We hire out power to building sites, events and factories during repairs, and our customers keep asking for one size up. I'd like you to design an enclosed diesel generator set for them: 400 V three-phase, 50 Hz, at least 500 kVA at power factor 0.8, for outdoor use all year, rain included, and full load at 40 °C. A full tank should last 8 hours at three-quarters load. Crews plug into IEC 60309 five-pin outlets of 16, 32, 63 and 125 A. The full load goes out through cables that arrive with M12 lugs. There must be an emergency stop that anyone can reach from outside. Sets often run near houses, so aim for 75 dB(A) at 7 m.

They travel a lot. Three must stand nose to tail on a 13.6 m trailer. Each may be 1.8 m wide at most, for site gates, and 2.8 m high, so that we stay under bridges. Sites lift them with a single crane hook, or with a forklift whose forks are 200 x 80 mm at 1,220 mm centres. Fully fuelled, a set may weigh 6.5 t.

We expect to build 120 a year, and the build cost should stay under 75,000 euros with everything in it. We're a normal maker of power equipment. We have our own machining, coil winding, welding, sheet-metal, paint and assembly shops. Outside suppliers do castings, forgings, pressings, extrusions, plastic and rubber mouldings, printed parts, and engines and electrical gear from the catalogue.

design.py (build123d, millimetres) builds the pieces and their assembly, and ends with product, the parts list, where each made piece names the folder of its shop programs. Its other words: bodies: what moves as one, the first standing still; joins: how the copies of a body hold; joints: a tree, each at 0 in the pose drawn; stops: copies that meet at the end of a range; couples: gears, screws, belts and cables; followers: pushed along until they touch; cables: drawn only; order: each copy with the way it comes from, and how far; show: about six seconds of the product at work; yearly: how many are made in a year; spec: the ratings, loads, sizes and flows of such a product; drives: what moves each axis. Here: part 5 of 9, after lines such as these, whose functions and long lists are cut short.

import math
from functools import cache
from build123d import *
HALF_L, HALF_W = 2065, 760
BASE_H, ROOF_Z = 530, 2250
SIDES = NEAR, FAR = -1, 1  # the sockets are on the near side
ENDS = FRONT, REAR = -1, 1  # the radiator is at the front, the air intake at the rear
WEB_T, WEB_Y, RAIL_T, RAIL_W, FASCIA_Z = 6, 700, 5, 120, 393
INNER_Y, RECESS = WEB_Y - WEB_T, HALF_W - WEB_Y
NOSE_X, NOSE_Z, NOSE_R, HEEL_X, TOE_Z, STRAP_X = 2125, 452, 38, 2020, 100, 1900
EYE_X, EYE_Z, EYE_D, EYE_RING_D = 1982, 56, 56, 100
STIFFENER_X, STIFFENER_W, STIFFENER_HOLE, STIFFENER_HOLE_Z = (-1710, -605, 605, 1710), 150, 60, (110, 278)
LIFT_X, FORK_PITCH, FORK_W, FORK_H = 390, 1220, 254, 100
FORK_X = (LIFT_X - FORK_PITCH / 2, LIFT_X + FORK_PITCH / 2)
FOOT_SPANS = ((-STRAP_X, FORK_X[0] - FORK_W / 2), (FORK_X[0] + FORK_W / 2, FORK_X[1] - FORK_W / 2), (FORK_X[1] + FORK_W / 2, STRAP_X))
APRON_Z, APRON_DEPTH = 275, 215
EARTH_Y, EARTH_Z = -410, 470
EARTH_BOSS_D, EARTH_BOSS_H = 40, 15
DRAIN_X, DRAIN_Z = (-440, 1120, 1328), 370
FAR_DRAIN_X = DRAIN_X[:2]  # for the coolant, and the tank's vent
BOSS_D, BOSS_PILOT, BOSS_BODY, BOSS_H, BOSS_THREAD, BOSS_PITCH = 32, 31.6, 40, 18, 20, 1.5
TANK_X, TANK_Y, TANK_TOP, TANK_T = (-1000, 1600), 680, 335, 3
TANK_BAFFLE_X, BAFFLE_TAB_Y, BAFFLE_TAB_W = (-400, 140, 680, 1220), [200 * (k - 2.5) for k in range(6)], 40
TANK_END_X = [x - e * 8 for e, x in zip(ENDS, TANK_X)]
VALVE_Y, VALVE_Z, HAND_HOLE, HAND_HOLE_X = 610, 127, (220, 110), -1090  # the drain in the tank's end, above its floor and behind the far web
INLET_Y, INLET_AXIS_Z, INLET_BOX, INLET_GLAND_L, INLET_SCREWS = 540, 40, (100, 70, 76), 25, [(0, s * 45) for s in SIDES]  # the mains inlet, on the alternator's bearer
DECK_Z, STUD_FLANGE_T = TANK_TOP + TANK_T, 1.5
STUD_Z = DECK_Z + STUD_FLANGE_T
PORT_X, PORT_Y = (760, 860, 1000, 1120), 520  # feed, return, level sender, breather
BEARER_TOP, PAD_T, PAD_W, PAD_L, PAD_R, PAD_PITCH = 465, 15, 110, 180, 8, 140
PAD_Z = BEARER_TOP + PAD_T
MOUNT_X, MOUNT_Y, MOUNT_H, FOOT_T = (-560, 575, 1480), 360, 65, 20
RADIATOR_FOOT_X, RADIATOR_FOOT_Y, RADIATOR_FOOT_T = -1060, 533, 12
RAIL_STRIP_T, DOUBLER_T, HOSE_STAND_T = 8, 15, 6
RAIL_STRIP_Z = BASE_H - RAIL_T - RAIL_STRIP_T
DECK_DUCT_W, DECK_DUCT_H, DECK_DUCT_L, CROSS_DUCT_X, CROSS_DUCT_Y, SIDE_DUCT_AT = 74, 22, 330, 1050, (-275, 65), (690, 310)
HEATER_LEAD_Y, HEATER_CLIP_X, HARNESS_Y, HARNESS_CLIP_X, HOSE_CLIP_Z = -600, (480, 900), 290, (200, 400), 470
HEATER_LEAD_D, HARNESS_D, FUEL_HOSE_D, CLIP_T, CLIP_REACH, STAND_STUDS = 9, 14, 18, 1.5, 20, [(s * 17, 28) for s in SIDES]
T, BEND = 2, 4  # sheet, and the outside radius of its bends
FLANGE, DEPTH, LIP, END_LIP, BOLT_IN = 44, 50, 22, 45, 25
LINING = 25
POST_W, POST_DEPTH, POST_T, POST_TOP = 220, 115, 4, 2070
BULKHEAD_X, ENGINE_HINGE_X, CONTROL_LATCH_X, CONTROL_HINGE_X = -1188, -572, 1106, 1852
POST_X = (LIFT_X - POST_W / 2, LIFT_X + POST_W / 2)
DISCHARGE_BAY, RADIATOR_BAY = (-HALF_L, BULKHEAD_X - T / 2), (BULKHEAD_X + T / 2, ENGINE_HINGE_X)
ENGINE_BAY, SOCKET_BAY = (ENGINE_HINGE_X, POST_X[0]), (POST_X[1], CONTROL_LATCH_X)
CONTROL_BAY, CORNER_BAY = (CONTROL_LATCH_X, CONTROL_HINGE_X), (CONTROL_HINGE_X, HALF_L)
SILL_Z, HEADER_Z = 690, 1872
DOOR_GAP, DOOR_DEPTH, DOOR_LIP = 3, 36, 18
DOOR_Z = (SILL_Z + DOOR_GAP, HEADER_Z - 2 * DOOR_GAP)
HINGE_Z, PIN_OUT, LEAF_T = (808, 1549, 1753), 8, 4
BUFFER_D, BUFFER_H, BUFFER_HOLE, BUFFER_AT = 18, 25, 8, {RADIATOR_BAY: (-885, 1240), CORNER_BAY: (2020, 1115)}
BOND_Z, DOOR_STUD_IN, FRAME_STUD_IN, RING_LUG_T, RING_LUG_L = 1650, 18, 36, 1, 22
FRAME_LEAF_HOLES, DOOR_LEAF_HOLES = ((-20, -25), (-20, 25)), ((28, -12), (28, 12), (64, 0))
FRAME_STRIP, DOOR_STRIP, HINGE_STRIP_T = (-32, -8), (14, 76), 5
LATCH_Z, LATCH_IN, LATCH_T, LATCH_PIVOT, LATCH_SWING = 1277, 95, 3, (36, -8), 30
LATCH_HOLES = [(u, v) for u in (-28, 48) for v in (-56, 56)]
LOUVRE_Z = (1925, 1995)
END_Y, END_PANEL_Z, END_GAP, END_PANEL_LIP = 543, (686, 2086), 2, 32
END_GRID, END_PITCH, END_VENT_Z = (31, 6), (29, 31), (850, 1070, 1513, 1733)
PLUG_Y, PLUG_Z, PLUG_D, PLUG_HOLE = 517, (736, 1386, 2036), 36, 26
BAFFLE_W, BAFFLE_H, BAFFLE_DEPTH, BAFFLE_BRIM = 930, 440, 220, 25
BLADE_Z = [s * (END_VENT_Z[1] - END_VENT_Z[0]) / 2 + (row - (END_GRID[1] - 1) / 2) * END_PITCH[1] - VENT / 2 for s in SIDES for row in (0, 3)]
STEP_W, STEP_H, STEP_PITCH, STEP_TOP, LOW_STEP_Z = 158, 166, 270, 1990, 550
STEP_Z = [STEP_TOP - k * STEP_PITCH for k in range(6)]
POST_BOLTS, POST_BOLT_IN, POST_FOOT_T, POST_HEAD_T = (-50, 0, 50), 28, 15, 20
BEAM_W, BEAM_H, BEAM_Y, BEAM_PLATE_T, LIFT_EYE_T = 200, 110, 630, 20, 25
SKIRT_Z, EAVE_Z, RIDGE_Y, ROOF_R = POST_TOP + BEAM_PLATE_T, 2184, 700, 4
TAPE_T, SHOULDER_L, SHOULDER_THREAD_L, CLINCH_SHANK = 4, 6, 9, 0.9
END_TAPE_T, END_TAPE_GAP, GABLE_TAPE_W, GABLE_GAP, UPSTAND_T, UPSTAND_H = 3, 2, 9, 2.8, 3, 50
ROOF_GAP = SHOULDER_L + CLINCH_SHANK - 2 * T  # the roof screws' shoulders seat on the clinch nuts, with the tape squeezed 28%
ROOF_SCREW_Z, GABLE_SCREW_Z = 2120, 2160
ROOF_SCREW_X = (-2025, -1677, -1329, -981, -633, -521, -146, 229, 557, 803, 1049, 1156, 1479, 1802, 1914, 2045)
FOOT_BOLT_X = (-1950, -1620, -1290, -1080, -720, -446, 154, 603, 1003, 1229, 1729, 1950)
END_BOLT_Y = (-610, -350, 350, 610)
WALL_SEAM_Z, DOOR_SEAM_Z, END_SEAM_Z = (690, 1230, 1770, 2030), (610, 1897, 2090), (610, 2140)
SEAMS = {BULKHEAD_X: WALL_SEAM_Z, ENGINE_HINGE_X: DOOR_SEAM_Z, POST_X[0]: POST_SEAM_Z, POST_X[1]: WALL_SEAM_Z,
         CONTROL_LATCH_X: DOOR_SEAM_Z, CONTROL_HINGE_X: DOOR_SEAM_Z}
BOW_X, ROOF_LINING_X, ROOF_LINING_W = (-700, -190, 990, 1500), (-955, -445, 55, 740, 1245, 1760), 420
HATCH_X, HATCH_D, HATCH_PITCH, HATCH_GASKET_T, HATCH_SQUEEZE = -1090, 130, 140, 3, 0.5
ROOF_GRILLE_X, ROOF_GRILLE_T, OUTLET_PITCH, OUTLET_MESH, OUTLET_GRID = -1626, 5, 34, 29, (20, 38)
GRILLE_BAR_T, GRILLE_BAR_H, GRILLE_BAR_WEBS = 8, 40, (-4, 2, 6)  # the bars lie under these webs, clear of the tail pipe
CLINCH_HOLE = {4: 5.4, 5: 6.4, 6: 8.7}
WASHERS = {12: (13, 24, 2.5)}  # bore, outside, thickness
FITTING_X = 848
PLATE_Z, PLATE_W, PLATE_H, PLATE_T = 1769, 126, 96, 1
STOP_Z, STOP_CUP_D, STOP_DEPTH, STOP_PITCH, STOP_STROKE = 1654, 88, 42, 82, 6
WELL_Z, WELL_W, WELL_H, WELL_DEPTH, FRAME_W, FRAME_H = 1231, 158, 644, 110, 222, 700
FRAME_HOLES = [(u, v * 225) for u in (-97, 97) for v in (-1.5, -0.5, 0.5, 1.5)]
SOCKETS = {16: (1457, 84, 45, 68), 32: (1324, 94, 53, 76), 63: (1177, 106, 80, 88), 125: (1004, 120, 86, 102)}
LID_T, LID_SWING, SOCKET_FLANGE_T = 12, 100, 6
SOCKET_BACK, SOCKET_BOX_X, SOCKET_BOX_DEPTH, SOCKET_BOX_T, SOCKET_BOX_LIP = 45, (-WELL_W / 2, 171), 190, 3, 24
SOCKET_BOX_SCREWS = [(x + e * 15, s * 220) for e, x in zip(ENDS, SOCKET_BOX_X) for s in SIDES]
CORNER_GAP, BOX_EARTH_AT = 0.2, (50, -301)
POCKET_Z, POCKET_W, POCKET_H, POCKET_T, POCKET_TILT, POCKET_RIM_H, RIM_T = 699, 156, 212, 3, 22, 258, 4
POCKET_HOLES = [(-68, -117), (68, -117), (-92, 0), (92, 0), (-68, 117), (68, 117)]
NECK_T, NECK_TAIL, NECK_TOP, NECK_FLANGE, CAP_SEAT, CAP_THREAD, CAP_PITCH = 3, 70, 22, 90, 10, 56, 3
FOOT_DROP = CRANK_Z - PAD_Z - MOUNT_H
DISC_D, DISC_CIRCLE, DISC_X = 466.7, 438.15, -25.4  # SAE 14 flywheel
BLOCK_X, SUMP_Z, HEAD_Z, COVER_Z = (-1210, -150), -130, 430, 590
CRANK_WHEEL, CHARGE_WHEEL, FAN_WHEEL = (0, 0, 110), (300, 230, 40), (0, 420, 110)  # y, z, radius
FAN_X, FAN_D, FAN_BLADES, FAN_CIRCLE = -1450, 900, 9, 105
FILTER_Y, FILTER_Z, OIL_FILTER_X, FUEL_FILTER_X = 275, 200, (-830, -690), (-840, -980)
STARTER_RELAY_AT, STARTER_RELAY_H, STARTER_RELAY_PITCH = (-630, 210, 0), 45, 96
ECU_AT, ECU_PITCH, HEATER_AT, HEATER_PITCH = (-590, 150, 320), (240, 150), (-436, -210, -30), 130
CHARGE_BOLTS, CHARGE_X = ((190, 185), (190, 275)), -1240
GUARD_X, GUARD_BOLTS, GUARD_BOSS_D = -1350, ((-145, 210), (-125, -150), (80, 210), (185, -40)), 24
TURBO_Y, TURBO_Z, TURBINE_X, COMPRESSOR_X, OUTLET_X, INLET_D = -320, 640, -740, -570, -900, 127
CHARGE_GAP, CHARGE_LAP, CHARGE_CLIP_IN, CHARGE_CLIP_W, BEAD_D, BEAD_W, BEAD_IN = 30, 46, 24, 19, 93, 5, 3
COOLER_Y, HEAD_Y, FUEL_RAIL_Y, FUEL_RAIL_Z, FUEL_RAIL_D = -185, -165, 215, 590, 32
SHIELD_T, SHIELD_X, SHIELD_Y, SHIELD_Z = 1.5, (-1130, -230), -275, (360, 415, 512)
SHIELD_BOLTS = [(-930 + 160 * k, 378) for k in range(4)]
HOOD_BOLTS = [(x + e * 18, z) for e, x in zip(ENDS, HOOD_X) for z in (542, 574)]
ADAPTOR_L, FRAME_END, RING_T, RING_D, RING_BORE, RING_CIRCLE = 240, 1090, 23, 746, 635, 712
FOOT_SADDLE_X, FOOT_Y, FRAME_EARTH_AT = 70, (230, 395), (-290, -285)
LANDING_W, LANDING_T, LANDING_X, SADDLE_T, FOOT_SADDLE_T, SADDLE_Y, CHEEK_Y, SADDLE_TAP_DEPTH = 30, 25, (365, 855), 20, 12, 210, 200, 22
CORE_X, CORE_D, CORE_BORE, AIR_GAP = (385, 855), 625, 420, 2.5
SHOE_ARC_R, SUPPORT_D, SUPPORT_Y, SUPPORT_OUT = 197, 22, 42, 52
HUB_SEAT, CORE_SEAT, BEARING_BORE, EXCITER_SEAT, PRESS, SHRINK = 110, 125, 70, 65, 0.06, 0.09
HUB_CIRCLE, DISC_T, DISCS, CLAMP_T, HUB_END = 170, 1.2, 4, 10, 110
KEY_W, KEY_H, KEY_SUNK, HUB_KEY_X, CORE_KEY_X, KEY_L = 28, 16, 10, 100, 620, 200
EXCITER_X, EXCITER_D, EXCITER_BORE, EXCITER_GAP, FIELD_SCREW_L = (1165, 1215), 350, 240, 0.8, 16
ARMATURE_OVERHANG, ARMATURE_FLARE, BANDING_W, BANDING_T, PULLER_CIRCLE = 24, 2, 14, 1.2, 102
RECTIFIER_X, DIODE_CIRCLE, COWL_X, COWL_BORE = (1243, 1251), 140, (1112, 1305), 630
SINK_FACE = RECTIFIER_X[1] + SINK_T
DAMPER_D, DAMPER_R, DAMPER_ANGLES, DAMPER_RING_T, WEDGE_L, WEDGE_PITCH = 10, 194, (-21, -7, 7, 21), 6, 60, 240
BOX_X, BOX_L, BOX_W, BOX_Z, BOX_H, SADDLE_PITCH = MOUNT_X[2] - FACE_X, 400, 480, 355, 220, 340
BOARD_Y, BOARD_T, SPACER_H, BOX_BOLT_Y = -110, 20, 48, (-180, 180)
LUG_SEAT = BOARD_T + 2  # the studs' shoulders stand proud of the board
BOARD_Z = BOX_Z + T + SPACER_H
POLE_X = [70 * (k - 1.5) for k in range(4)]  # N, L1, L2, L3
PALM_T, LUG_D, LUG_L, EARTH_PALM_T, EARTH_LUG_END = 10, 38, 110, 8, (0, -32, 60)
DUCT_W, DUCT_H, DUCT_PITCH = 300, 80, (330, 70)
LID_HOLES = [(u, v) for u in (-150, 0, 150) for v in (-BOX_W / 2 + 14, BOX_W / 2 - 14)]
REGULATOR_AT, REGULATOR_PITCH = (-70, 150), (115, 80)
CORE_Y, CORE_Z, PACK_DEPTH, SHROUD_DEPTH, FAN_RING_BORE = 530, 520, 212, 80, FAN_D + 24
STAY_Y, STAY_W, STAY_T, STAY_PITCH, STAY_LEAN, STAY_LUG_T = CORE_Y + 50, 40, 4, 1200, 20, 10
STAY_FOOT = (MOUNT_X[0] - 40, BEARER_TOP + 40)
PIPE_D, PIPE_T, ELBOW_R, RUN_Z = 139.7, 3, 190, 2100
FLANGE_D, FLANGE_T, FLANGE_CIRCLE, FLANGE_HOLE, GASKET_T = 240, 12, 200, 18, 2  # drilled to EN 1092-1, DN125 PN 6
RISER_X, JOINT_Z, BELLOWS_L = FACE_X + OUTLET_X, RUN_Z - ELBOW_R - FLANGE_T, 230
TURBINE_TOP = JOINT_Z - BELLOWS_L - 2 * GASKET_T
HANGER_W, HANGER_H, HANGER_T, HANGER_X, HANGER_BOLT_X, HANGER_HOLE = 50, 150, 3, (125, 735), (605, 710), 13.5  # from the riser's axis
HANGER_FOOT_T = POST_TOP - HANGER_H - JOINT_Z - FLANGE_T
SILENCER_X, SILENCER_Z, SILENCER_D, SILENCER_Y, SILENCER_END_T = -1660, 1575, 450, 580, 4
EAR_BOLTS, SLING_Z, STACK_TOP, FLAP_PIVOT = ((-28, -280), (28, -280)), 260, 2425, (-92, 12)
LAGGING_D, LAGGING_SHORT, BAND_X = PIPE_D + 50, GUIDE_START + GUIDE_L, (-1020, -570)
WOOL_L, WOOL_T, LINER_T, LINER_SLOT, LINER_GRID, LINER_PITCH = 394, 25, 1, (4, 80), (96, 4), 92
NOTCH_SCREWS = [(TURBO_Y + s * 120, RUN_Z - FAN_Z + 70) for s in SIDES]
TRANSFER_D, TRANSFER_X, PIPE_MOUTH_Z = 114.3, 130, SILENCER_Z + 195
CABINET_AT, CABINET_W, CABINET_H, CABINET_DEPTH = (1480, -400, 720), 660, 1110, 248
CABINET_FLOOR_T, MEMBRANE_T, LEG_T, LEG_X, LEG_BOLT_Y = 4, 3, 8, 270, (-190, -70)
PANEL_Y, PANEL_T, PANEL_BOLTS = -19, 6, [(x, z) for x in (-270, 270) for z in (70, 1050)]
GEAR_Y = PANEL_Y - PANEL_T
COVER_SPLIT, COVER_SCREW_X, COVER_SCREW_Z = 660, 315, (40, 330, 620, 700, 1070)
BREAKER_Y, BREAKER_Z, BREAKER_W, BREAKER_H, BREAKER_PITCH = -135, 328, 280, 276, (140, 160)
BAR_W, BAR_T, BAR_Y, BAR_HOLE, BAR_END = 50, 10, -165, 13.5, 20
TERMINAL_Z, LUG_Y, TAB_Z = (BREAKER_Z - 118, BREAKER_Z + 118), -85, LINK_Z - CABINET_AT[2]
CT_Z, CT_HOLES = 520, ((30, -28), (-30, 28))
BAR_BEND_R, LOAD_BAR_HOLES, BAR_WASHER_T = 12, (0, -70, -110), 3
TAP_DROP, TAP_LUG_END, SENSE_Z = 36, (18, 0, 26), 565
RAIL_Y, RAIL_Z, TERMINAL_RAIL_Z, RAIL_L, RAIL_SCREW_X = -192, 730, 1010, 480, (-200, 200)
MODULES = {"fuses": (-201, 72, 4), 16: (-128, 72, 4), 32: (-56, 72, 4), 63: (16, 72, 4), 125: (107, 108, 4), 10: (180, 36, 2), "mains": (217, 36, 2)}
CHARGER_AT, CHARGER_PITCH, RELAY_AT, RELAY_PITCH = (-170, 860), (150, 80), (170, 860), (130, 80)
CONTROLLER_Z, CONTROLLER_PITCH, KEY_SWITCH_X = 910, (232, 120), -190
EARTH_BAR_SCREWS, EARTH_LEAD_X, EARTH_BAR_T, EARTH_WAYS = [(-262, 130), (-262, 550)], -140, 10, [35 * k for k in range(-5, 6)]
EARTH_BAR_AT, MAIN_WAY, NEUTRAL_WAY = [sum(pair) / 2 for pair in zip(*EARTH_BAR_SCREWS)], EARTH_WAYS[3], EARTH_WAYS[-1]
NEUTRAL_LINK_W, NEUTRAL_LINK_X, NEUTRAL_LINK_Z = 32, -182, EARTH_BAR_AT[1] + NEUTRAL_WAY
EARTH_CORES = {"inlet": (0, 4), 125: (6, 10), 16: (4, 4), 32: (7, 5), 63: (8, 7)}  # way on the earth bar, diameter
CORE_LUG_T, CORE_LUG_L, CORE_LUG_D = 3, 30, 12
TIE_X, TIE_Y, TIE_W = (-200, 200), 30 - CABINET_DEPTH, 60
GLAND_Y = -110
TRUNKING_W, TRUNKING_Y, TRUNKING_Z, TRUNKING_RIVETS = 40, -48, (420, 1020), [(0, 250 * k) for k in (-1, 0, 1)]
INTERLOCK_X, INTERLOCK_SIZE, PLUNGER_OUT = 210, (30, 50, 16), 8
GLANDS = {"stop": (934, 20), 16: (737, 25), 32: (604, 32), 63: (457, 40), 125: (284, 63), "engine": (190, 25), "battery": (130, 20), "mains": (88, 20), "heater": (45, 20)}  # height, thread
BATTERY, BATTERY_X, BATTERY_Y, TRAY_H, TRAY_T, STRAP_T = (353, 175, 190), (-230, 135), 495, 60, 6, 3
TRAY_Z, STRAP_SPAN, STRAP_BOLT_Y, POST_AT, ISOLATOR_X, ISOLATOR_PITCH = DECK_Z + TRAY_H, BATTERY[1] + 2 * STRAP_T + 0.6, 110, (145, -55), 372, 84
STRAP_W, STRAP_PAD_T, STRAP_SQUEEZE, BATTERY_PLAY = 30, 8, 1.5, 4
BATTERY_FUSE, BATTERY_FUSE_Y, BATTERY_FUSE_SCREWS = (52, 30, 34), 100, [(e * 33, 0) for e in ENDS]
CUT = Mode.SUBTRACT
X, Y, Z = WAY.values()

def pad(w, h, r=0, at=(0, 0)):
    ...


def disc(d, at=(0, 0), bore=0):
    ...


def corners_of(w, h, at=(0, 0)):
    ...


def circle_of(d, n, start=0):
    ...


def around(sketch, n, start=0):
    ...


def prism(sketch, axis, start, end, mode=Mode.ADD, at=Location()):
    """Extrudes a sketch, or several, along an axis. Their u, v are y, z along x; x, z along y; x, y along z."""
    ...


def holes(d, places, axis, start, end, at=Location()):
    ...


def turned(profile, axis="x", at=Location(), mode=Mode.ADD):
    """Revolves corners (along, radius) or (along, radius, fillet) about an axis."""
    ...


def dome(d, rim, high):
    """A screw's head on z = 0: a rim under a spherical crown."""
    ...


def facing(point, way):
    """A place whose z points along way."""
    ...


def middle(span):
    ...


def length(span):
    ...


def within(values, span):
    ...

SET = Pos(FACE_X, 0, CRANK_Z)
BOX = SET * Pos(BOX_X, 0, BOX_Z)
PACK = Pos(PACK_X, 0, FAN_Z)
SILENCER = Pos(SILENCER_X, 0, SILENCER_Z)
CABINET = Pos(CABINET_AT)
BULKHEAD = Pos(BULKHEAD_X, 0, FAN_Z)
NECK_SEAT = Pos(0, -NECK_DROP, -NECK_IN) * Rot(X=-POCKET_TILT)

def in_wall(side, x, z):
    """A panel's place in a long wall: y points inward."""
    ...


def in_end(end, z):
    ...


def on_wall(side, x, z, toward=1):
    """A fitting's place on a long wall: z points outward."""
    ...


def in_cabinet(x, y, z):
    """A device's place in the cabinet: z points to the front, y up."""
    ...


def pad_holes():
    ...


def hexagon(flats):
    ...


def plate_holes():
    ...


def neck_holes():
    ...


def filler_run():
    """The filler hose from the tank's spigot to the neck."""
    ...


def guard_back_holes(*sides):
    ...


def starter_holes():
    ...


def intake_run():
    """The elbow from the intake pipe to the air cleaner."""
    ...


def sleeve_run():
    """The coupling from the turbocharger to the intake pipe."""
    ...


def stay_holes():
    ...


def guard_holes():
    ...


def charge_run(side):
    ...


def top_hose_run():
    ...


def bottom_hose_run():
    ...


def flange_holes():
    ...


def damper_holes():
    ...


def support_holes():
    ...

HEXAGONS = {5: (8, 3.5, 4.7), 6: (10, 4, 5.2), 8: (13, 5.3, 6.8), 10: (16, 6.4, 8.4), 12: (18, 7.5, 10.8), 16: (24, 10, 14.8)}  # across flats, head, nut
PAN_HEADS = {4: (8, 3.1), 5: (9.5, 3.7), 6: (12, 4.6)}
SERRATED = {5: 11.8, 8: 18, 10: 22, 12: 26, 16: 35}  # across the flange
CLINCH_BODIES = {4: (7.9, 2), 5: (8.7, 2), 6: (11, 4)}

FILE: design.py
@cache
def make_standard(name):
    """A screw, nut, washer or rivet by its catalogue name."""
    kind, size = name.split()
    d, long = ([float(n) for n in size.lstrip("M").split("x")] + [0])[:2]
    with BuildPart() as part:
        if kind == "ISO4032":
            prism(hexagon(HEXAGONS[d][0]), "z", 0, HEXAGONS[d][2])
            holes(d, [(0, 0)], "z", 0, HEXAGONS[d][2])
        elif kind in ("DIN6921", "DIN6923"):
            turned([(0, 0), (0, SERRATED[d] / 2), (0.15 * d, SERRATED[d] / 2), (0.325 * d, 0.7 * d), (0.325 * d, 0)], "z")
            prism(hexagon(HEXAGONS[d][0]), "z", 0, d)
            prism(disc(d), "z", -long, d, Mode.ADD if long else CUT)
        elif kind == "DIN923":
            turned([(3.1, 0), (3.1, 5.9), (2.5, 6.5), (0, 6.5), (0, 4), (-long, 4), (-long, d / 2), (-long - SHOULDER_THREAD_L, d / 2), (-long - SHOULDER_THREAD_L, 0)], "z")
            prism(pad(14, 1.6), "z", 1.5, 3.1, CUT)
        elif kind == "CLINCH":
            shank, (body, high) = CLINCH_HOLE[d] / 2, CLINCH_BODIES[d]
            turned([(-CLINCH_SHANK, d / 2), (-CLINCH_SHANK, shank), (0, shank), (0, body / 2), (high, body / 2), (high, d / 2)], "z")
        elif kind == "ISO7089":
            bore, outside, thick = WASHERS[d]
            prism(disc(outside, bore=bore), "z", 0, thick)
        elif kind == "STUD":
            prism(disc(d), "z", 0, long)
        else:
            prism(disc(d), "z", -long, 0)
        if kind == "ISO4017":
            prism(hexagon(HEXAGONS[d][0]), "z", 0, HEXAGONS[d][1])
        elif kind == "ISO4762":
            prism(disc(10), "z", 0, d)
            prism(hexagon(5), "z", d / 2, d, CUT)
        elif kind == "ISO4026":
            prism(hexagon(d / 2), "z", -5, 0, CUT)
        elif kind == "ISO7380":
            dome(10.5, 0.5, 3.6)
            prism(hexagon(4), "z", 1.3, 4, CUT)
        elif kind == "ISO7045":
            head, high = PAN_HEADS[d]
            dome(head, 0.6 * high, high)
            for recess in around(pad(0.9 * d, 0.2 * d), 4)[:2]:
                prism(recess, "z", high / 2, 2 * high, CUT)
        elif kind == "RIVET":
            for z, s in ((0, 1), (-long, -1)):
                turned([(z, 0), (z, 0.875 * d), (z + s * 0.6 * d, 0.875 * d, 0.55 * d), (z + s * 0.6 * d, 0)], "z")
    return part.part


# ---------------------------------------------------------------- places
NAMEPLATE, STOP, WELL, POCKET = [on_wall(NEAR, FITTING_X, z) for z in (PLATE_Z, STOP_Z, WELL_Z, POCKET_Z)]
STOP_SEAT, NECK = STOP * Pos(Z=-STOP_DEPTH), POCKET * NECK_SEAT
SOCKET = {amps: on_wall(NEAR, FITTING_X, size[0]) * Pos(Z=T - WELL_DEPTH) for amps, size in SOCKETS.items()}
SOCKET_BOX = in_wall(NEAR, FITTING_X, WELL_Z) * Pos(0, WELL_DEPTH)
BOX_EARTH = SOCKET_BOX * Pos(BOX_EARTH_AT[0], SOCKET_BOX_T, BOX_EARTH_AT[1]) * Rot(X=-90)
FLIP = Rot(X=180)
FAN_AXIS, CHARGE_AXIS = SET * Pos(0, *FAN_WHEEL[:2]), SET * Pos(0, *CHARGE_WHEEL[:2])
SHROUD = PACK * Pos(SHROUD_DEPTH, 0)
ECU, HEATER = SET * Pos(ECU_AT) * Rot(X=-90) * Rot(Z=180), SET * Pos(HEATER_AT) * Rot(X=90)
STARTER_RELAY = SET * Pos(STARTER_RELAY_AT) * Rot(X=-90)
BOARD = SET * Pos(BOX_X, BOARD_Y, BOARD_Z)
REGULATOR = BOX * Pos(*REGULATOR_AT, T)
BOOT = CABINET * Pos(0, 0, TAB_Z + LUG_D / 2)
GEAR, FASCIA, BREAKER = in_cabinet(0, GEAR_Y, 0), in_cabinet(0, -CABINET_DEPTH, 0), in_cabinet(0, BREAKER_Y, BREAKER_Z)
MODULE = {use: in_cabinet(x, RAIL_Y - 7.5, RAIL_Z) for use, (x, *_) in MODULES.items()}
GLAND = {use: CABINET * facing((-CABINET_W / 2, GLAND_Y, z), -X) for use, (z, _) in GLANDS.items()}
GLAND_SIZES = sorted({size for _, size in GLANDS.values()})
# Each gland: the piece that it sits in, its thread, place and wall
GLAND_SEATS = [("Cabinet shell", size, GLAND[use], T) for use, (_, size) in GLANDS.items()] + [
    ("Socket box", GLANDS[amps][1], facing((FITTING_X + SOCKET_BOX_X[1], CABINET_AT[1] + GLAND_Y, z), X), SOCKET_BOX_T) for amps, (z, *_) in SOCKETS.items()]
INLET = Pos(MOUNT_X[2], INLET_Y, BEARER_TOP)
TERMINAL_RAIL = GEAR * Pos(0, TERMINAL_RAIL_Z, 7.5)
ISOLATOR = Pos(ISOLATOR_X, BATTERY_Y, TRAY_Z)
FUSE_SEAT = ISOLATOR * Pos(0, BATTERY_FUSE_Y)
INTERLOCK = CABINET * Pos(INTERLOCK_X, -CABINET_DEPTH)
HATCH = Pos(HATCH_X, 0, ROOF_Z + HATCH_GASKET_T - HATCH_SQUEEZE)
BOTTLE_SEAT = PACK * Pos(0, CORE_Y + 6)
MOUNTS = [Pos(x, s * MOUNT_Y, PAD_Z) for x in MOUNT_X for s in SIDES]
RADIATOR_SEATS = [Pos(RADIATOR_FOOT_X, s * RADIATOR_FOOT_Y, PAD_Z) for s in SIDES]
DRAINS = [facing((x, s * (WEB_Y + BOSS_H - TANK_T), DRAIN_Z), Y * s) for s, places in zip(SIDES, (DRAIN_X, FAR_DRAIN_X)) for x in places]
VALVE = Plane((TANK_END_X[0] + TANK_T / 2 - BOSS_H, VALVE_Y, VALVE_Z), Y, -X).location
PORTS = [Pos(x, PORT_Y, TANK_TOP + BOSS_H) for x in PORT_X]
LOUVRE, BAFFLE = [in_end(REAR, middle(pair)) * Pos(0, T) for pair in (END_VENT_Z[:2], END_VENT_Z[2:])]
PLUGS = {(e, s): [facing((e * HALF_L, s * PLUG_Y, z), X * e) for z in PLUG_Z] for e in ENDS for s in SIDES}
CORNERS = {(FRONT, NEAR): "Front corner-1", (FRONT, FAR): "Far front corner-1", (REAR, NEAR): "Rear corner-1", (REAR, FAR): "Far rear corner-1"}
# The copies that close each bay at the top: near, far
WALLS = {DISCHARGE_BAY: ("Front corner-1", "Far front corner-1"), RADIATOR_BAY: ("Radiator panel-1", "Far radiator panel-1"),
         ENGINE_BAY: ("Engine header-1", "Far engine header-1"), SOCKET_BAY: ("Socket panel-1", "Far middle panel-1"),
         CONTROL_BAY: ("Control header-1", "Control header-2"), CORNER_BAY: ("Rear corner-1", "Far rear corner-1")}
# Doors: side, bay, the way from hinges to latch, the panel that they hang on, lining, seal
DOORS = {"Engine door": (NEAR, ENGINE_BAY, 1, "Radiator panel-1", "Engine door lining-1", "Engine door seal-1"),
         "Control door": (NEAR, CONTROL_BAY, -1, "Rear corner-1", "Control door lining-1", "Control door seal-1"),
         "Far engine door": (FAR, ENGINE_BAY, 1, "Far radiator panel-1", "Engine door lining-2", "Engine door seal-2"),
         "Alternator door": (FAR, CONTROL_BAY, -1, "Far rear corner-1", "Alternator door lining-1", "Control door seal-2")}
DOOR_RAILS = {ENGINE_BAY: "Engine door rail", CONTROL_BAY: "Control door rail"}
HINGES = {name: [on_wall(side, bay[way < 0], z, way) for z in HINGE_Z] for name, (side, bay, way, *_) in DOORS.items()}
LATCHES = {name: on_wall(side, bay[way > 0] - way * LATCH_IN, LATCH_Z, way) for name, (side, bay, way, *_) in DOORS.items()}
HINGE_STRIPS = [Plane((bay[way < 0], side * (HALF_W - T - HINGE_STRIP_T / 2), middle(DOOR_Z)), X * way, Y * -way).location for side, bay, way, *_ in DOORS.values()]
BUFFERS = [on_wall(side, *BUFFER_AT[RADIATOR_BAY if way > 0 else CORNER_BAY]) for side, _, way, *_ in DOORS.values()]
# Earth studs in the flanges at each door's hinges, the door's and the wall's: their x points down
BONDS = {name: [Plane((bay[way < 0] + way * gap, side * (HALF_W - deep), BOND_Z), -Z, X * way * s).location for gap, deep, s in ((DOOR_GAP, DOOR_STUD_IN, 1), (0, FRAME_STUD_IN, -1))]
         for name, (side, bay, way, *_) in DOORS.items()}
HEATER_CLIPS = [Pos(x, HEATER_LEAD_Y + CLIP_REACH, STUD_Z) * Rot(Z=-90) for x in HEATER_CLIP_X]
HARNESS_CLIPS = [Pos(x, HARNESS_Y - CLIP_REACH, STUD_Z) * Rot(Z=90) for x in HARNESS_CLIP_X]
HOSE_STAND = Pos(middle(PORT_X), PORT_Y + FUEL_HOSE_D / 2 + CLIP_T, STUD_Z)
HOSE_CLIPS = [Pos(x - e * CLIP_REACH, HOSE_STAND.position.Y, HOSE_CLIP_Z) * Rot(X=90) * Rot(Z=90 - 90 * e) for e, x in zip(ENDS, PORT_X)]


def on(place, points, z=0):
    return [place * Pos(u, v, z) for u, v in points]


def along_x(datum, x, points, way=1):
    return [datum * facing((x, y, z), X * way) for y, z in points]


def along_y(datum, y, points, way=1):
    return [datum * facing((x, y, z), Y * way) for x, z in points]


def behind(places, grip):
    """The places of the nuts for screws that pass through so much."""
    return [at * Pos(Z=-grip) * FLIP for at in places]


def on_washers(places, d):
    return [at * Pos(Z=WASHERS[d][2]) for at in places]


def clips(run):
    """The places of the clips at both ends of a hose."""
    return [facing(end + (inner - end).normalized() * 18, end - inner) for end, inner in (run[:2], run[:-3:-1])]


def seam_bolts(x):
    """Their heads lie in the taller panel; the bulkhead is clamped in its seam."""
    way = 1 if x in (POST_X[1], CONTROL_HINGE_X) else -1
    return [facing((x + way * T * (1.5 if x == BULKHEAD_X else 1), s * (HALF_W - BOLT_IN), z), X * way) for s in SIDES for z in SEAMS[x]]


END_SEAMS = [facing((e * (HALF_L - BOLT_IN), s * (END_Y - T), z), Y * -s) for e in ENDS for s in SIDES for z in END_SEAM_Z]
GABLE_SCREWS = {WALLS[bay][s > 0]: facing((x - e * T, s * (HALF_W - BOLT_IN), GABLE_SCREW_Z), X * -e)
                for e, x, bay in zip(ENDS, POST_X, (ENGINE_BAY, SOCKET_BAY)) for s in SIDES}
GUARD_SCREWS = along_x(SHROUD, 4, [(s * y, z) for s in SIDES for y, z in guard_holes()])
HANGER_FOOT = Pos(RISER_X, TURBO_Y, JOINT_Z + FLANGE_T)
HANGER = HANGER_FOOT * Pos(Z=HANGER_FOOT_T + HANGER_H / 2)
HATCH_SCREWS = on(HATCH, corners_of(HATCH_PITCH, HATCH_PITCH), T)
BULKHEAD_SCREWS = along_x(BULKHEAD, 1.5 * T, NOTCH_SCREWS)
RIM_SCREWS, WELL_SCREWS = on(STOP, corners_of(STOP_PITCH, STOP_PITCH), RIM_T) + on(POCKET, POCKET_HOLES, RIM_T), on(WELL, FRAME_HOLES, T)
SOCKET_SCREWS = [at for amps, size in SOCKETS.items() for at in on(SOCKET[amps], corners_of(size[3], size[3]), SOCKET_FLANGE_T)]
LID_SCREWS, REGULATOR_SCREWS = on(BOX, LID_HOLES, BOX_H + T), on(REGULATOR, corners_of(*REGULATOR_PITCH), 4)
BOOT_SCREWS = [BOOT * facing((u, y, v), way) for y, way in ((4, Y), (-BOX_W / 2 - CABINET_AT[1] - 4, -Y)) for u, v in corners_of(*DUCT_PITCH)]
COVER_SCREWS = on(FASCIA, [(s * COVER_SCREW_X, z) for s in SIDES for z in COVER_SCREW_Z], T)
# The joints that carry the load current, each under a conical washer
STUD_JOINTS = [BOARD * Pos(x, 0, LUG_SEAT + 2 * PALM_T) for x in POLE_X]
LUG_JOINTS = [CABINET * Pos(x, LUG_Y, TAB_Z + PALM_T) for x in POLE_X]
BAR_JOINTS = [in_cabinet(x, BAR_Y - BAR_T, z) for x in POLE_X for z in TERMINAL_Z]
TIES = on(CABINET, [(x, TIE_Y) for x in TIE_X], CABINET_H + T)
EARTH_BAR = GEAR * Pos(*EARTH_BAR_AT)
SKID_EARTH = Plane((HALF_L - RAIL_T, EARTH_Y, EARTH_Z), Z, -X).location
FRAME_EARTH = SET * Plane((BOX_X + FOOT_SADDLE_X + FOOT_SADDLE_T / 2, *FRAME_EARTH_AT), Y, X).location
# The lugs of the two 240 mm2 earth cables: from the earth bar and from the alternator's frame to the stud in the skid
BAR_LUG, FRAME_LUG = EARTH_BAR * Pos(0, MAIN_WAY, EARTH_BAR_T), FRAME_EARTH * Pos(Z=EARTH_BOSS_H)
STUD_LUGS = [SKID_EARTH * Pos(Z=EARTH_BOSS_H + k * EARTH_PALM_T) * Rot(Z=180 * k) for k in range(2)]
EARTH_JOINTS = [at * Pos(Z=EARTH_PALM_T) for at in (BAR_LUG, EARTH_BAR * Pos(0, NEUTRAL_WAY, EARTH_BAR_T), in_cabinet(POLE_X[0], BAR_Y - BAR_T, NEUTRAL_LINK_Z), FRAME_LUG, STUD_LUGS[1])]
TAPS = [CABINET * Plane((x, BAR_Y, TERMINAL_Z[0] - TAP_DROP), X, Y).location for x in POLE_X]


def hosted(host, places):
    return [(host, at) for at in places]


# Each clinch nut and stud with the copy that it is pressed into
CLINCHED = {"Clinch nut": [
    *[(hosts[s > 0], nut) for bay, hosts in WALLS.items() for s in SIDES for nut in behind([on_wall(s, x, ROOF_SCREW_Z) for x in within(ROOF_SCREW_X, bay)], T)],
    *[(CORNERS[key], nut) for key, places in PLUGS.items() for nut in behind(places, DEPTH)],
    *zip(GABLE_SCREWS, behind(GABLE_SCREWS.values(), 2 * T)),
    *hosted("Fan shroud-1", behind(GUARD_SCREWS, 4 + T)),
    *hosted("Cabinet top-1", behind(TIES, T)),
], "Clinch nut M5": [
    *hosted("Socket panel-1", behind(RIM_SCREWS, RIM_T + T) + behind(WELL_SCREWS, 2 * T)),
    *hosted("Front roof-1", behind(HATCH_SCREWS, 2 * T + HATCH_GASKET_T - HATCH_SQUEEZE)),
    *hosted("Bulkhead-1", behind(BULKHEAD_SCREWS, 2 * T)),
    *hosted("Terminal box-1", behind(LID_SCREWS, 2 * T) + behind(REGULATOR_SCREWS + BOOT_SCREWS[4:], 4 + T)),
    *hosted("Cabinet shell-1", behind(COVER_SCREWS, 2 * T) + behind(BOOT_SCREWS[:4], 4 + T)),
    *hosted("Rail stand-1", behind([in_cabinet(x, RAIL_Y, RAIL_Z) for x in RAIL_SCREW_X], T)),
], "Clinch nut M4": [
    (f"{name}-1", nut) for name, at in LATCHES.items() for nut in behind(on(at, LATCH_HOLES), T)
], "Bond stud": [
    pair for name, studs in BONDS.items() for pair in zip((f"{name}-1", DOORS[name][3]), studs)
]}
CLINCH_NAMES = {"Clinch nut": "CLINCH M6", "Clinch nut M5": "CLINCH M5", "Clinch nut M4": "CLINCH M4", "Bond stud": "STUD M6x12"}

PLACES = {
    **{name: [Pos(middle(span), s * (WEB_Y + RECESS / 2)) for s in SIDES] for name, span in zip(("Front foot", "Middle foot", "Rear foot"), FOOT_SPANS)},
    "Nose strap": [Pos(e * NOSE_X, s * (WEB_Y + RECESS / 2)) * Rot(Z=90 - 90 * e) for s in SIDES for e in ENDS],
    "Eye ring": [facing((e * EYE_X, s * WEB_Y, EYE_Z), Y * s) for s in SIDES for e in ENDS],
    "Stiffener": [in_wall(s, x, 0) for s in SIDES for x in STIFFENER_X],
    "Fork tunnel": [Pos(x, 0) for x in FORK_X],
    "End ledge": [in_end(e, BASE_H - 2 * RAIL_T) for e in ENDS],
    "Cross member": [in_end(e, 0) * Pos(0, APRON_DEPTH) for e in ENDS],
    "Bearer": [Pos(x, 0, BEARER_TOP) for x in (*MOUNT_X, RADIATOR_FOOT_X)],
    "Mount pad": [at * Pos(Z=-PAD_T) for at in MOUNTS + RADIATOR_SEATS],
    "Tank baffle": [Pos(x, 0, FORK_H) for x in TANK_BAFFLE_X],
    "Earth boss": [SKID_EARTH, FRAME_EARTH],
    "Weld boss": [at * Pos(Z=-BOSS_H) for at in (*DRAINS, VALVE, *PORTS)],
    "Drain plug": DRAINS[:-1],
    "Vent plug": DRAINS[-1:],
    "Fuel standpipe": PORTS[:2],
    "Cabinet leg": [Pos(CABINET_AT[0] + e * LEG_X, CABINET_AT[1] + middle(LEG_BOLT_Y), DECK_Z) * Rot(Z=90 + 90 * e) for e in ENDS],
    "Silencer leg": [Pos(SILENCER_X, s * (SILENCER_Y + SILENCER_END_T), DECK_Z) * Rot(Z=90 - 90 * s) for s in SIDES],
    "Deck duct": [Pos(CROSS_DUCT_X, y, DECK_Z) for y in CROSS_DUCT_Y] + [Pos(*SIDE_DUCT_AT, DECK_Z) * Rot(Z=90)],
    "Weld stud": HEATER_CLIPS + HARNESS_CLIPS + on(HOSE_STAND, STAND_STUDS),
    "Heater lead clip": HEATER_CLIPS,
    "Harness clip": HARNESS_CLIPS,
    "Fuel hose clip": HOSE_CLIPS,
    "Rail strip": [Pos(0, s * HALF_W, RAIL_STRIP_Z + RAIL_STRIP_T / 2) * Rot(X=90 + 90 * s) for s in SIDES],
    "Rail doubler": [in_wall(s, LIFT_X, RAIL_STRIP_Z - DOUBLER_T) for s in SIDES],
    "Ladder tread": [in_wall(s, LIFT_X, z - STEP_H - POST_T) for s in SIDES for z in STEP_Z[:-1]],
    "Door buffer": BUFFERS,
    "Door strip": HINGE_STRIPS,
    "Frame strip": HINGE_STRIPS,
    **{name: [in_wall(side, middle(bay), z) * Rot(Y=turn) for side in SIDES for z, turn in zip(DOOR_Z, (180, 0))] for bay, name in DOOR_RAILS.items()},
    "Bond lug": [at * Pos(Z=T) for _, at in CLINCHED["Bond stud"]],
    "Post back": [in_wall(s, LIFT_X, BASE_H) * Pos(0, POST_DEPTH - POST_T) for s in SIDES],
    "Post foot": [in_wall(s, LIFT_X, BASE_H) for s in SIDES],
    "Post head": [in_wall(s, LIFT_X, POST_TOP - POST_HEAD_T) for s in SIDES],
    "Door stop": [Pos(POST_X[0], s * (HALF_W - DEPTH + T), middle((SILL_Z, HEADER_Z))) * Rot(X=90 + 90 * s) for s in SIDES],
    "Beam cap": [Pos(LIFT_X, s * (BEAM_Y + WEB_T / 2), SKIRT_Z) for s in SIDES],
    "Control sill": [in_wall(s, middle(CONTROL_BAY), BASE_H) for s in SIDES],
    "Control header": [in_wall(s, middle(CONTROL_BAY), HEADER_Z) for s in SIDES],
    "Engine louvre": [in_wall(s, middle(ENGINE_BAY), z) for s in SIDES for z in LOUVRE_Z],
    "Control louvre": [in_wall(s, middle(CONTROL_BAY), z) for s in SIDES for z in LOUVRE_Z],
    "End sill": [in_end(e, BASE_H) for e in ENDS],
    "End header": [in_end(e, END_PANEL_Z[1]) for e in ENDS],
    "Panel plug": sum(PLUGS.values(), []),
    "Intake louvre": [LOUVRE * Pos(Z=z) for z in BLADE_Z],
    "Louvre cheek": [LOUVRE * Rot(Y=90 - 90 * s) * Pos(BAFFLE_W / 2 - T, 0) for s in SIDES],
    "Upstand": [Pos(x + e * UPSTAND_T / 2, 0, SKIRT_Z) for e, x in zip(ENDS, POST_X)],
    "Gable tape": [Pos(x - e * GABLE_TAPE_W / 2, 0, SKIRT_Z) for e, x in zip(ENDS, POST_X)],
    "End tape": [in_end(e, ROOF_Z - T - END_TAPE_GAP) for e in ENDS],
    "Roof gable": [Pos(x - e * T / 2, 0, ROOF_Z) for e, x in zip(ENDS, POST_X)],
    "Roof bow": [Pos(x, 0, ROOF_Z - T) for x in BOW_X],
    "Grille bar": [Pos(ROOF_GRILLE_X + k * OUTLET_PITCH, 0, ROOF_Z - T - ROOF_GRILLE_T - GRILLE_BAR_H) for k in GRILLE_BAR_WEBS],
    "Front roof tape": [Pos(middle((-HALF_L, POST_X[0])), s * (HALF_W + TAPE_T / 2), ROOF_SCREW_Z) for s in SIDES],
    "Rear roof tape": [Pos(middle((POST_X[1], HALF_L)), s * (HALF_W + TAPE_T / 2), ROOF_SCREW_Z) for s in SIDES],
    "Wall lining": [in_wall(s, middle(bay), BASE_H) for s, bay in ((NEAR, RADIATOR_BAY), (FAR, RADIATOR_BAY), (FAR, SOCKET_BAY))],
    "Discharge lining": [in_wall(s, middle(DISCHARGE_BAY), BASE_H) for s in SIDES],
    "Roof lining": [Pos(x, 0, ROOF_Z - T - LINING) for x in ROOF_LINING_X[1:]],
    "Engine door lining": [in_wall(s, middle(ENGINE_BAY), middle(DOOR_Z)) * Rot(Y=90 + 90 * s) for s in SIDES],
    "Engine door seal": [in_wall(s, middle(ENGINE_BAY), middle((SILL_Z, HEADER_Z))) for s in SIDES],
    "Control door seal": [in_wall(s, middle(CONTROL_BAY), middle((SILL_Z, HEADER_Z))) for s in SIDES],
    "Hinge frame leaf": sum(HINGES.values(), []),
    "Hinge door leaf": sum(HINGES.values(), []),
    **{name: list(LATCHES.values()) for name in ("Latch body", "Latch paddle", "Latch bolt")},
    "Filler clip": clips(filler_run()),
    "Rubber mount": MOUNTS,
    "Oil filter": [SET * Pos(x, NEAR * FILTER_Y, FILTER_Z) for x in OIL_FILTER_X],
    "Fuel filter": [SET * Pos(x, FAR * FILTER_Y, FILTER_Z) for x in FUEL_FILTER_X],
    "Intake clip": clips(sleeve_run()) + clips(intake_run()),
    "Radiator stay": [Pos(STAY_FOOT[0], s * STAY_Y, STAY_FOOT[1]) * Rot(Y=-STAY_LEAN) * Plane(Z * STAY_PITCH / 2, Z * s, Y * s).location for s in SIDES],
    "Stay lug": [Plane((STAY_FOOT[0], s * STAY_Y, STAY_FOOT[1]), X * s, Y * -s).location for s in SIDES],
    "Fan guard": [SHROUD * Rot(X=90 - 90 * s) for s in SIDES],
    "Charge pipe": [Pos(charge_run(s)[0]) for s in SIDES],

    "Pipe bead": [facing(charge_run(s)[k] + way * BEAD_IN, way) for s in SIDES for k, way in ((0, Z), (-1, X))],
    "Charge hose": [facing(charge_run(s)[k] - way * (CHARGE_GAP + CHARGE_LAP), way) for k, way in ((0, Z), (-1, X)) for s in SIDES],
    "Charge clip": [facing(charge_run(s)[k] + way * gap, way) for k, way in ((0, Z), (-1, X)) for gap in (-CHARGE_GAP - CHARGE_CLIP_IN, CHARGE_CLIP_IN) for s in SIDES],
    "Coolant clip": clips(top_hose_run()) + clips(bottom_hose_run()),
    "Exhaust elbow": [Pos(RISER_X, TURBO_Y, JOINT_Z + FLANGE_T) * Rot(Z=180), Pos(SILENCER_X, TURBO_Y, JOINT_Z + FLANGE_T)],
    "Exhaust gasket": [Pos(RISER_X, TURBO_Y, z) for z in (TURBINE_TOP, JOINT_Z - GASKET_T)],
    "Lagging band": [facing((x, TURBO_Y, RUN_Z), X) for x in BAND_X],
    "Silencer end": [SILENCER * Pos(0, s * (SILENCER_Y + SILENCER_END_T / 2)) for s in SIDES],
    "Silencer baffle": [SILENCER * Rot(X=-90 * s) * Pos(Z=WOOL_L / 2) for s in SIDES],
    "Silencer tube": [SILENCER * Pos(s * TRANSFER_X, 0) * Rot(X=90) * Rot(Z=45) for s in SIDES],  # no row of holes blows straight at the liner
    "Outlet screen": [SET * Rot(X=90 - 90 * s) for s in SIDES],
    "Frame ring": [SET * Pos(ADAPTOR_L, 0), SET * Pos(FRAME_END, 0) * Rot(Z=180)],
    "Landing bar": [SET * Rot(X=60 * k) for k in range(6)],
    "Foot saddle": [SET * Pos(BOX_X + e * FOOT_SADDLE_X, 0) for e in ENDS],
    "Alternator foot": [SET * Pos(BOX_X, s * MOUNT_Y, -FOOT_DROP) * Rot(Z=90 - 90 * s) for s in SIDES],
    "Box saddle": [SET * Pos(BOX_X + e * SADDLE_PITCH / 2, 0) for e in ENDS],
    "Shaft key": [SET * Pos(x, 0, seat / 2 - KEY_SUNK) for x, seat in ((CORE_KEY_X, CORE_SEAT), (HUB_KEY_X, HUB_SEAT))],
    "Coupling disc": [SET * Pos(DISC_X + k * DISC_T, 0) for k in reversed(range(DISCS))],
    "Pole coil": [SET * Pos(middle(CORE_X), 0) * Rot(X=90 * k) for k in range(4)],
    "Box cheek": [BOX * Pos(0, s * CHEEK_Y) * Rot(Z=90 - 90 * s) * Rot(X=90) for s in SIDES],
    "Box end": [BOX * Pos(e * BOX_L / 2, 0) * Rot(Z=-90 * e) * Rot(X=90) for e in ENDS],
    "Damper bar": along_x(SET, CORE_X[0] - DAMPER_RING_T - 2, damper_holes()),
    "Support bar": along_x(SET, CORE_X[0] - SUPPORT_OUT, support_holes()),
    "Exciter banding": [SET * facing((x + e * ARMATURE_OVERHANG / 4, 0, 0), X * e) for e, x in zip(ENDS, EXCITER_X)],
    "Damper ring": [SET * Pos(x, 0) for x in (CORE_X[0] - DAMPER_RING_T, CORE_X[1])],
    "Pole wedge": [SET * Pos(middle(CORE_X) + e * WEDGE_PITCH / 2, 0) * Rot(X=90 * k) for e in ENDS for k in range(4)],
    "Rectifier plate": [SET * Pos(RECTIFIER_X[1], 0) * Rot(X=90 + 90 * s) for s in SIDES],
    "Diode": along_x(SET, SINK_FACE, circle_of(DIODE_CIRCLE, 6, -60)[:3]),
    "Reverse diode": along_x(SET, SINK_FACE, circle_of(DIODE_CIRCLE, 6, -60)[3:]),
    "Board spacer": [BOARD * Pos(e * SADDLE_PITCH / 2, 0, -SPACER_H) for e in ENDS],
    "Terminal stud": [BOARD * Pos(x, 0) for x in POLE_X],
    "Stator lug": [BOARD * Pos(x, 0, LUG_SEAT) for x in POLE_X],
    "Flexible link": [CABINET * Pos(x, LUG_Y, TAB_Z) for x in POLE_X],
    "Tap lug": [at * Pos(Z=k * CORE_LUG_T) * Rot(Z=180 * k) for at in TAPS for k in range(2)],
    "Sense lug": [in_cabinet(x, BAR_Y - BAR_T, SENSE_Z) * Rot(Z=90) for x in POLE_X],
    "Earth lug": [BAR_LUG, FRAME_LUG, *STUD_LUGS],
    "Earth core lug": on(EARTH_BAR, [(0, EARTH_WAYS[way]) for way, _ in EARTH_CORES.values()], EARTH_BAR_T) + [BOX_EARTH],
    "Cabinet tie": TIES,
    "Plate boss": [in_cabinet(x, -T, z) for x, z in PANEL_BOLTS],
    "Cabinet eye": [CABINET * Plane((e * CABINET_W / 2, GLAND_Y, CABINET_H), Y * e, X * e).location for e in ENDS],
    "Trunking": [CABINET * Plane((e * (CABINET_W / 2 - T), TRUNKING_Y, middle(TRUNKING_Z)), Y * -e, X * -e).location for e in ENDS],
    "Feed bar": [CABINET * Pos(x, BAR_Y, TERMINAL_Z[1]) for x in POLE_X[1:]],
    "Load bar": [in_cabinet(x, BAR_Y, TERMINAL_Z[0]) for x in POLE_X],
    "Bar washer": STUD_JOINTS + LUG_JOINTS + BAR_JOINTS + EARTH_JOINTS,
    "Current transformer": [in_cabinet(x, BREAKER_Y, CT_Z) for x in POLE_X[1:]],
    "DIN rail": [in_cabinet(0, RAIL_Y, RAIL_Z), in_cabinet(0, GEAR_Y, TERMINAL_RAIL_Z)],
    "Relay spacer": on(GEAR, corners_of(*RELAY_PITCH, RELAY_AT)),
    **{f"Gland M{size}": [at for _, d, at, _ in GLAND_SEATS if d == size] for size in GLAND_SIZES},
    **{f"Gland nut M{size}": [behind([at], wall)[0] for _, d, at, wall in GLAND_SEATS if d == size] for size in GLAND_SIZES},
    "Battery": [Pos(x, BATTERY_Y, TRAY_Z) for x in BATTERY_X],
    "Battery stop": [Pos(middle(BATTERY_X) + k * length(BATTERY_X), BATTERY_Y, TRAY_Z) for k in (-1, 0, 1)],
    "Battery strap": [Pos(x, BATTERY_Y, TRAY_Z) for x in BATTERY_X],
    "Strap pad": [Pos(x, BATTERY_Y, TRAY_Z + BATTERY[2] - STRAP_SQUEEZE) for x in BATTERY_X],
    **{name: [Pos(x + s * POST_AT[0], BATTERY_Y + POST_AT[1], TRAY_Z + BATTERY[2] - 20) for x in BATTERY_X] for name, s in (("Minus clamp", -1), ("Plus clamp", 1))},
    "Switch nut": [*behind([STOP_SEAT], 3), FASCIA * Pos(KEY_SWITCH_X, CONTROLLER_Z) * FLIP],
}

# Standard parts: catalogue name and places; z points away from the work
POST_SEATS = [at for s in SIDES for at in on(in_wall(s, LIFT_X, 0), [(u, POST_BOLT_IN) for u in POST_BOLTS])]
EARTH_TERMINAL = behind([SKID_EARTH], RAIL_T + 12)[0]  # the site's earth lug goes here, on the lock nut's face
FLANGE_BOLTS = behind(on(Pos(RISER_X, TURBO_Y, JOINT_Z), flange_holes()), GASKET_T + FLANGE_T)
SILENCER_BOLTS = [SILENCER * facing((u, s * SILENCER_Y, v), Y * -s) for s in SIDES for u, v in EAR_BOLTS]
FASTENERS = {
    **{name: (CLINCH_NAMES[name], [at for _, at in pressed]) for name, pressed in CLINCHED.items()},
    "Bond nut": ("ISO4032 M6", [at * Pos(Z=RING_LUG_T) for at in PLACES["Bond lug"]]),
    "Clip nut": ("ISO4032 M6", [at * Pos(Z=CLIP_T) for at in HEATER_CLIPS + HARNESS_CLIPS] + on(HOSE_STAND, STAND_STUDS, HOSE_STAND_T)),
    "Clip screw": ("ISO7380 M6x10", [at * Pos(Z=CLIP_T) for at in HOSE_CLIPS]),
    "Foot bolt": ("DIN6921 M8x16", [Pos(x, s * (HALF_W - BOLT_IN), BASE_H + T) for s in SIDES for x in FOOT_BOLT_X]
                  + [Pos(e * (HALF_L - BOLT_IN), y, BASE_H + T) for e in ENDS for y in END_BOLT_Y]),
    "Seam bolt": ("DIN6921 M8x16", [at for x in SEAMS for at in seam_bolts(x)] + END_SEAMS),
    "Seam nut": ("DIN6923 M8", [at for x in SEAMS if x not in POST_X for at in behind(seam_bolts(x), T * (3 if x == BULKHEAD_X else 2))] + behind(END_SEAMS, 2 * T)),
    "Ladder nut": ("DIN6923 M8", [at for x in POST_X for at in behind(seam_bolts(x), T + POST_T)]),
    "Post bolt": ("DIN6921 M16x70", [at * Pos(Z=BASE_H + POST_FOOT_T) for at in POST_SEATS]),
    "Post nut": ("DIN6923 M16", behind(POST_SEATS, DOUBLER_T - RAIL_STRIP_Z)),
    "Beam bolt": ("DIN6921 M16x45", [at * Pos(Z=SKIRT_Z) for at in POST_SEATS]),
    "Roof screw": (f"DIN923 M6x{SHOULDER_L}", [on_wall(s, x, ROOF_SCREW_Z) * Pos(Z=ROOF_GAP + T) for s in SIDES for x in ROOF_SCREW_X]),
    "Gable screw": ("ISO7380 M6x12", list(GABLE_SCREWS.values())),
    "Hatch screw": ("ISO7045 M5x10", HATCH_SCREWS),
    "Panel screw": ("ISO7380 M6x12", [at * Pos(Z=2 * T - DEPTH) for at in PLACES["Panel plug"]]),
    "Door screw": ("ISO7380 M6x12", [at for hinge in PLACES["Hinge door leaf"] for at in on(hinge, DOOR_LEAF_HOLES, LEAF_T)]),
    "Hinge screw": ("ISO7380 M6x12", [at for hinge in PLACES["Hinge frame leaf"] for at in on(hinge, FRAME_LEAF_HOLES, LEAF_T)]),
    "Latch screw": ("ISO7045 M4x8", [at for latch in LATCHES.values() for at in on(latch, LATCH_HOLES, LATCH_T)]),
    "Nameplate rivet": ("RIVET 3x3", on(NAMEPLATE, plate_holes(), PLATE_T)),
    "Fitting screw": ("ISO7045 M5x10", RIM_SCREWS + WELL_SCREWS),
    "Socket screw": ("ISO7045 M5x12", SOCKET_SCREWS),
    "Socket box screw": ("DIN6921 M5x10", along_y(SOCKET_BOX, SOCKET_BOX_DEPTH + T, SOCKET_BOX_SCREWS)),
    "Box earth stud": ("DIN6921 M8x20", behind([BOX_EARTH], SOCKET_BOX_T + T)),
    "Box earth nut": ("DIN6923 M8", [BOX_EARTH * Pos(Z=CORE_LUG_T)]),
    "Neck screw": ("ISO7045 M5x12", on(NECK, neck_holes(), NECK_T)),
    "Neck nut": ("ISO4032 M5", behind(on(NECK, neck_holes()), POCKET_T)),
    "Earth stud": ("ISO4017 M12x80", [EARTH_JOINTS[-1] * Pos(Z=BAR_WASHER_T)]),
    "Earth lock nut": ("DIN6923 M12", behind([SKID_EARTH], RAIL_T)),
    "Earth stud washer": ("ISO7089 M12", [EARTH_TERMINAL]),
    "Earth nut": ("ISO4032 M12", on_washers([EARTH_TERMINAL], 12)),
    "Mount bolt": ("ISO4017 M12x20", [at for mount in MOUNTS for at in on(mount, pad_holes(), 6)]),
    "Machine bolt": ("DIN6921 M16x45", [at * Pos(Z=MOUNT_H + FOOT_T) for at in MOUNTS]),
    "Starter bolt": ("ISO4017 M12x35", along_x(SET, BLOCK_X[1] - 15, starter_holes(), -1)),
    "Charging bolt": ("DIN6921 M10x35", along_x(SET, CHARGE_X - 15, CHARGE_BOLTS, -1)),
    "Accessory bolt": ("ISO4017 M8x20", on(ECU, corners_of(*ECU_PITCH), 6) + on(HEATER, [(0, s * HEATER_PITCH / 2) for s in SIDES], 6)
                       + on(STARTER_RELAY, [(0, s * STARTER_RELAY_PITCH / 2) for s in SIDES], 6)),
    "Belt guard bolt": ("ISO4017 M8x16", along_x(SET, GUARD_X, GUARD_BOLTS, -1)),
    "Guard back bolt": ("ISO4017 M8x16", along_x(SET, CHARGE_X - T, guard_back_holes(*SIDES), -1)),
    "Fan bolt": ("ISO4017 M10x25", along_x(FAN_AXIS, FAN_X - 8, circle_of(FAN_CIRCLE, 6), -1)),
    "Heat shield bolt": ("ISO4017 M8x16", along_y(SET, COOLER_Y - SHIELD_T, SHIELD_BOLTS, -1) + along_y(SET, HEAD_Y - SHIELD_T, HOOD_BOLTS, -1)),
    "Stay bolt": ("ISO4017 M10x20", [at for stay in PLACES["Radiator stay"] for at in on(stay, stay_holes(), STAY_T)]),
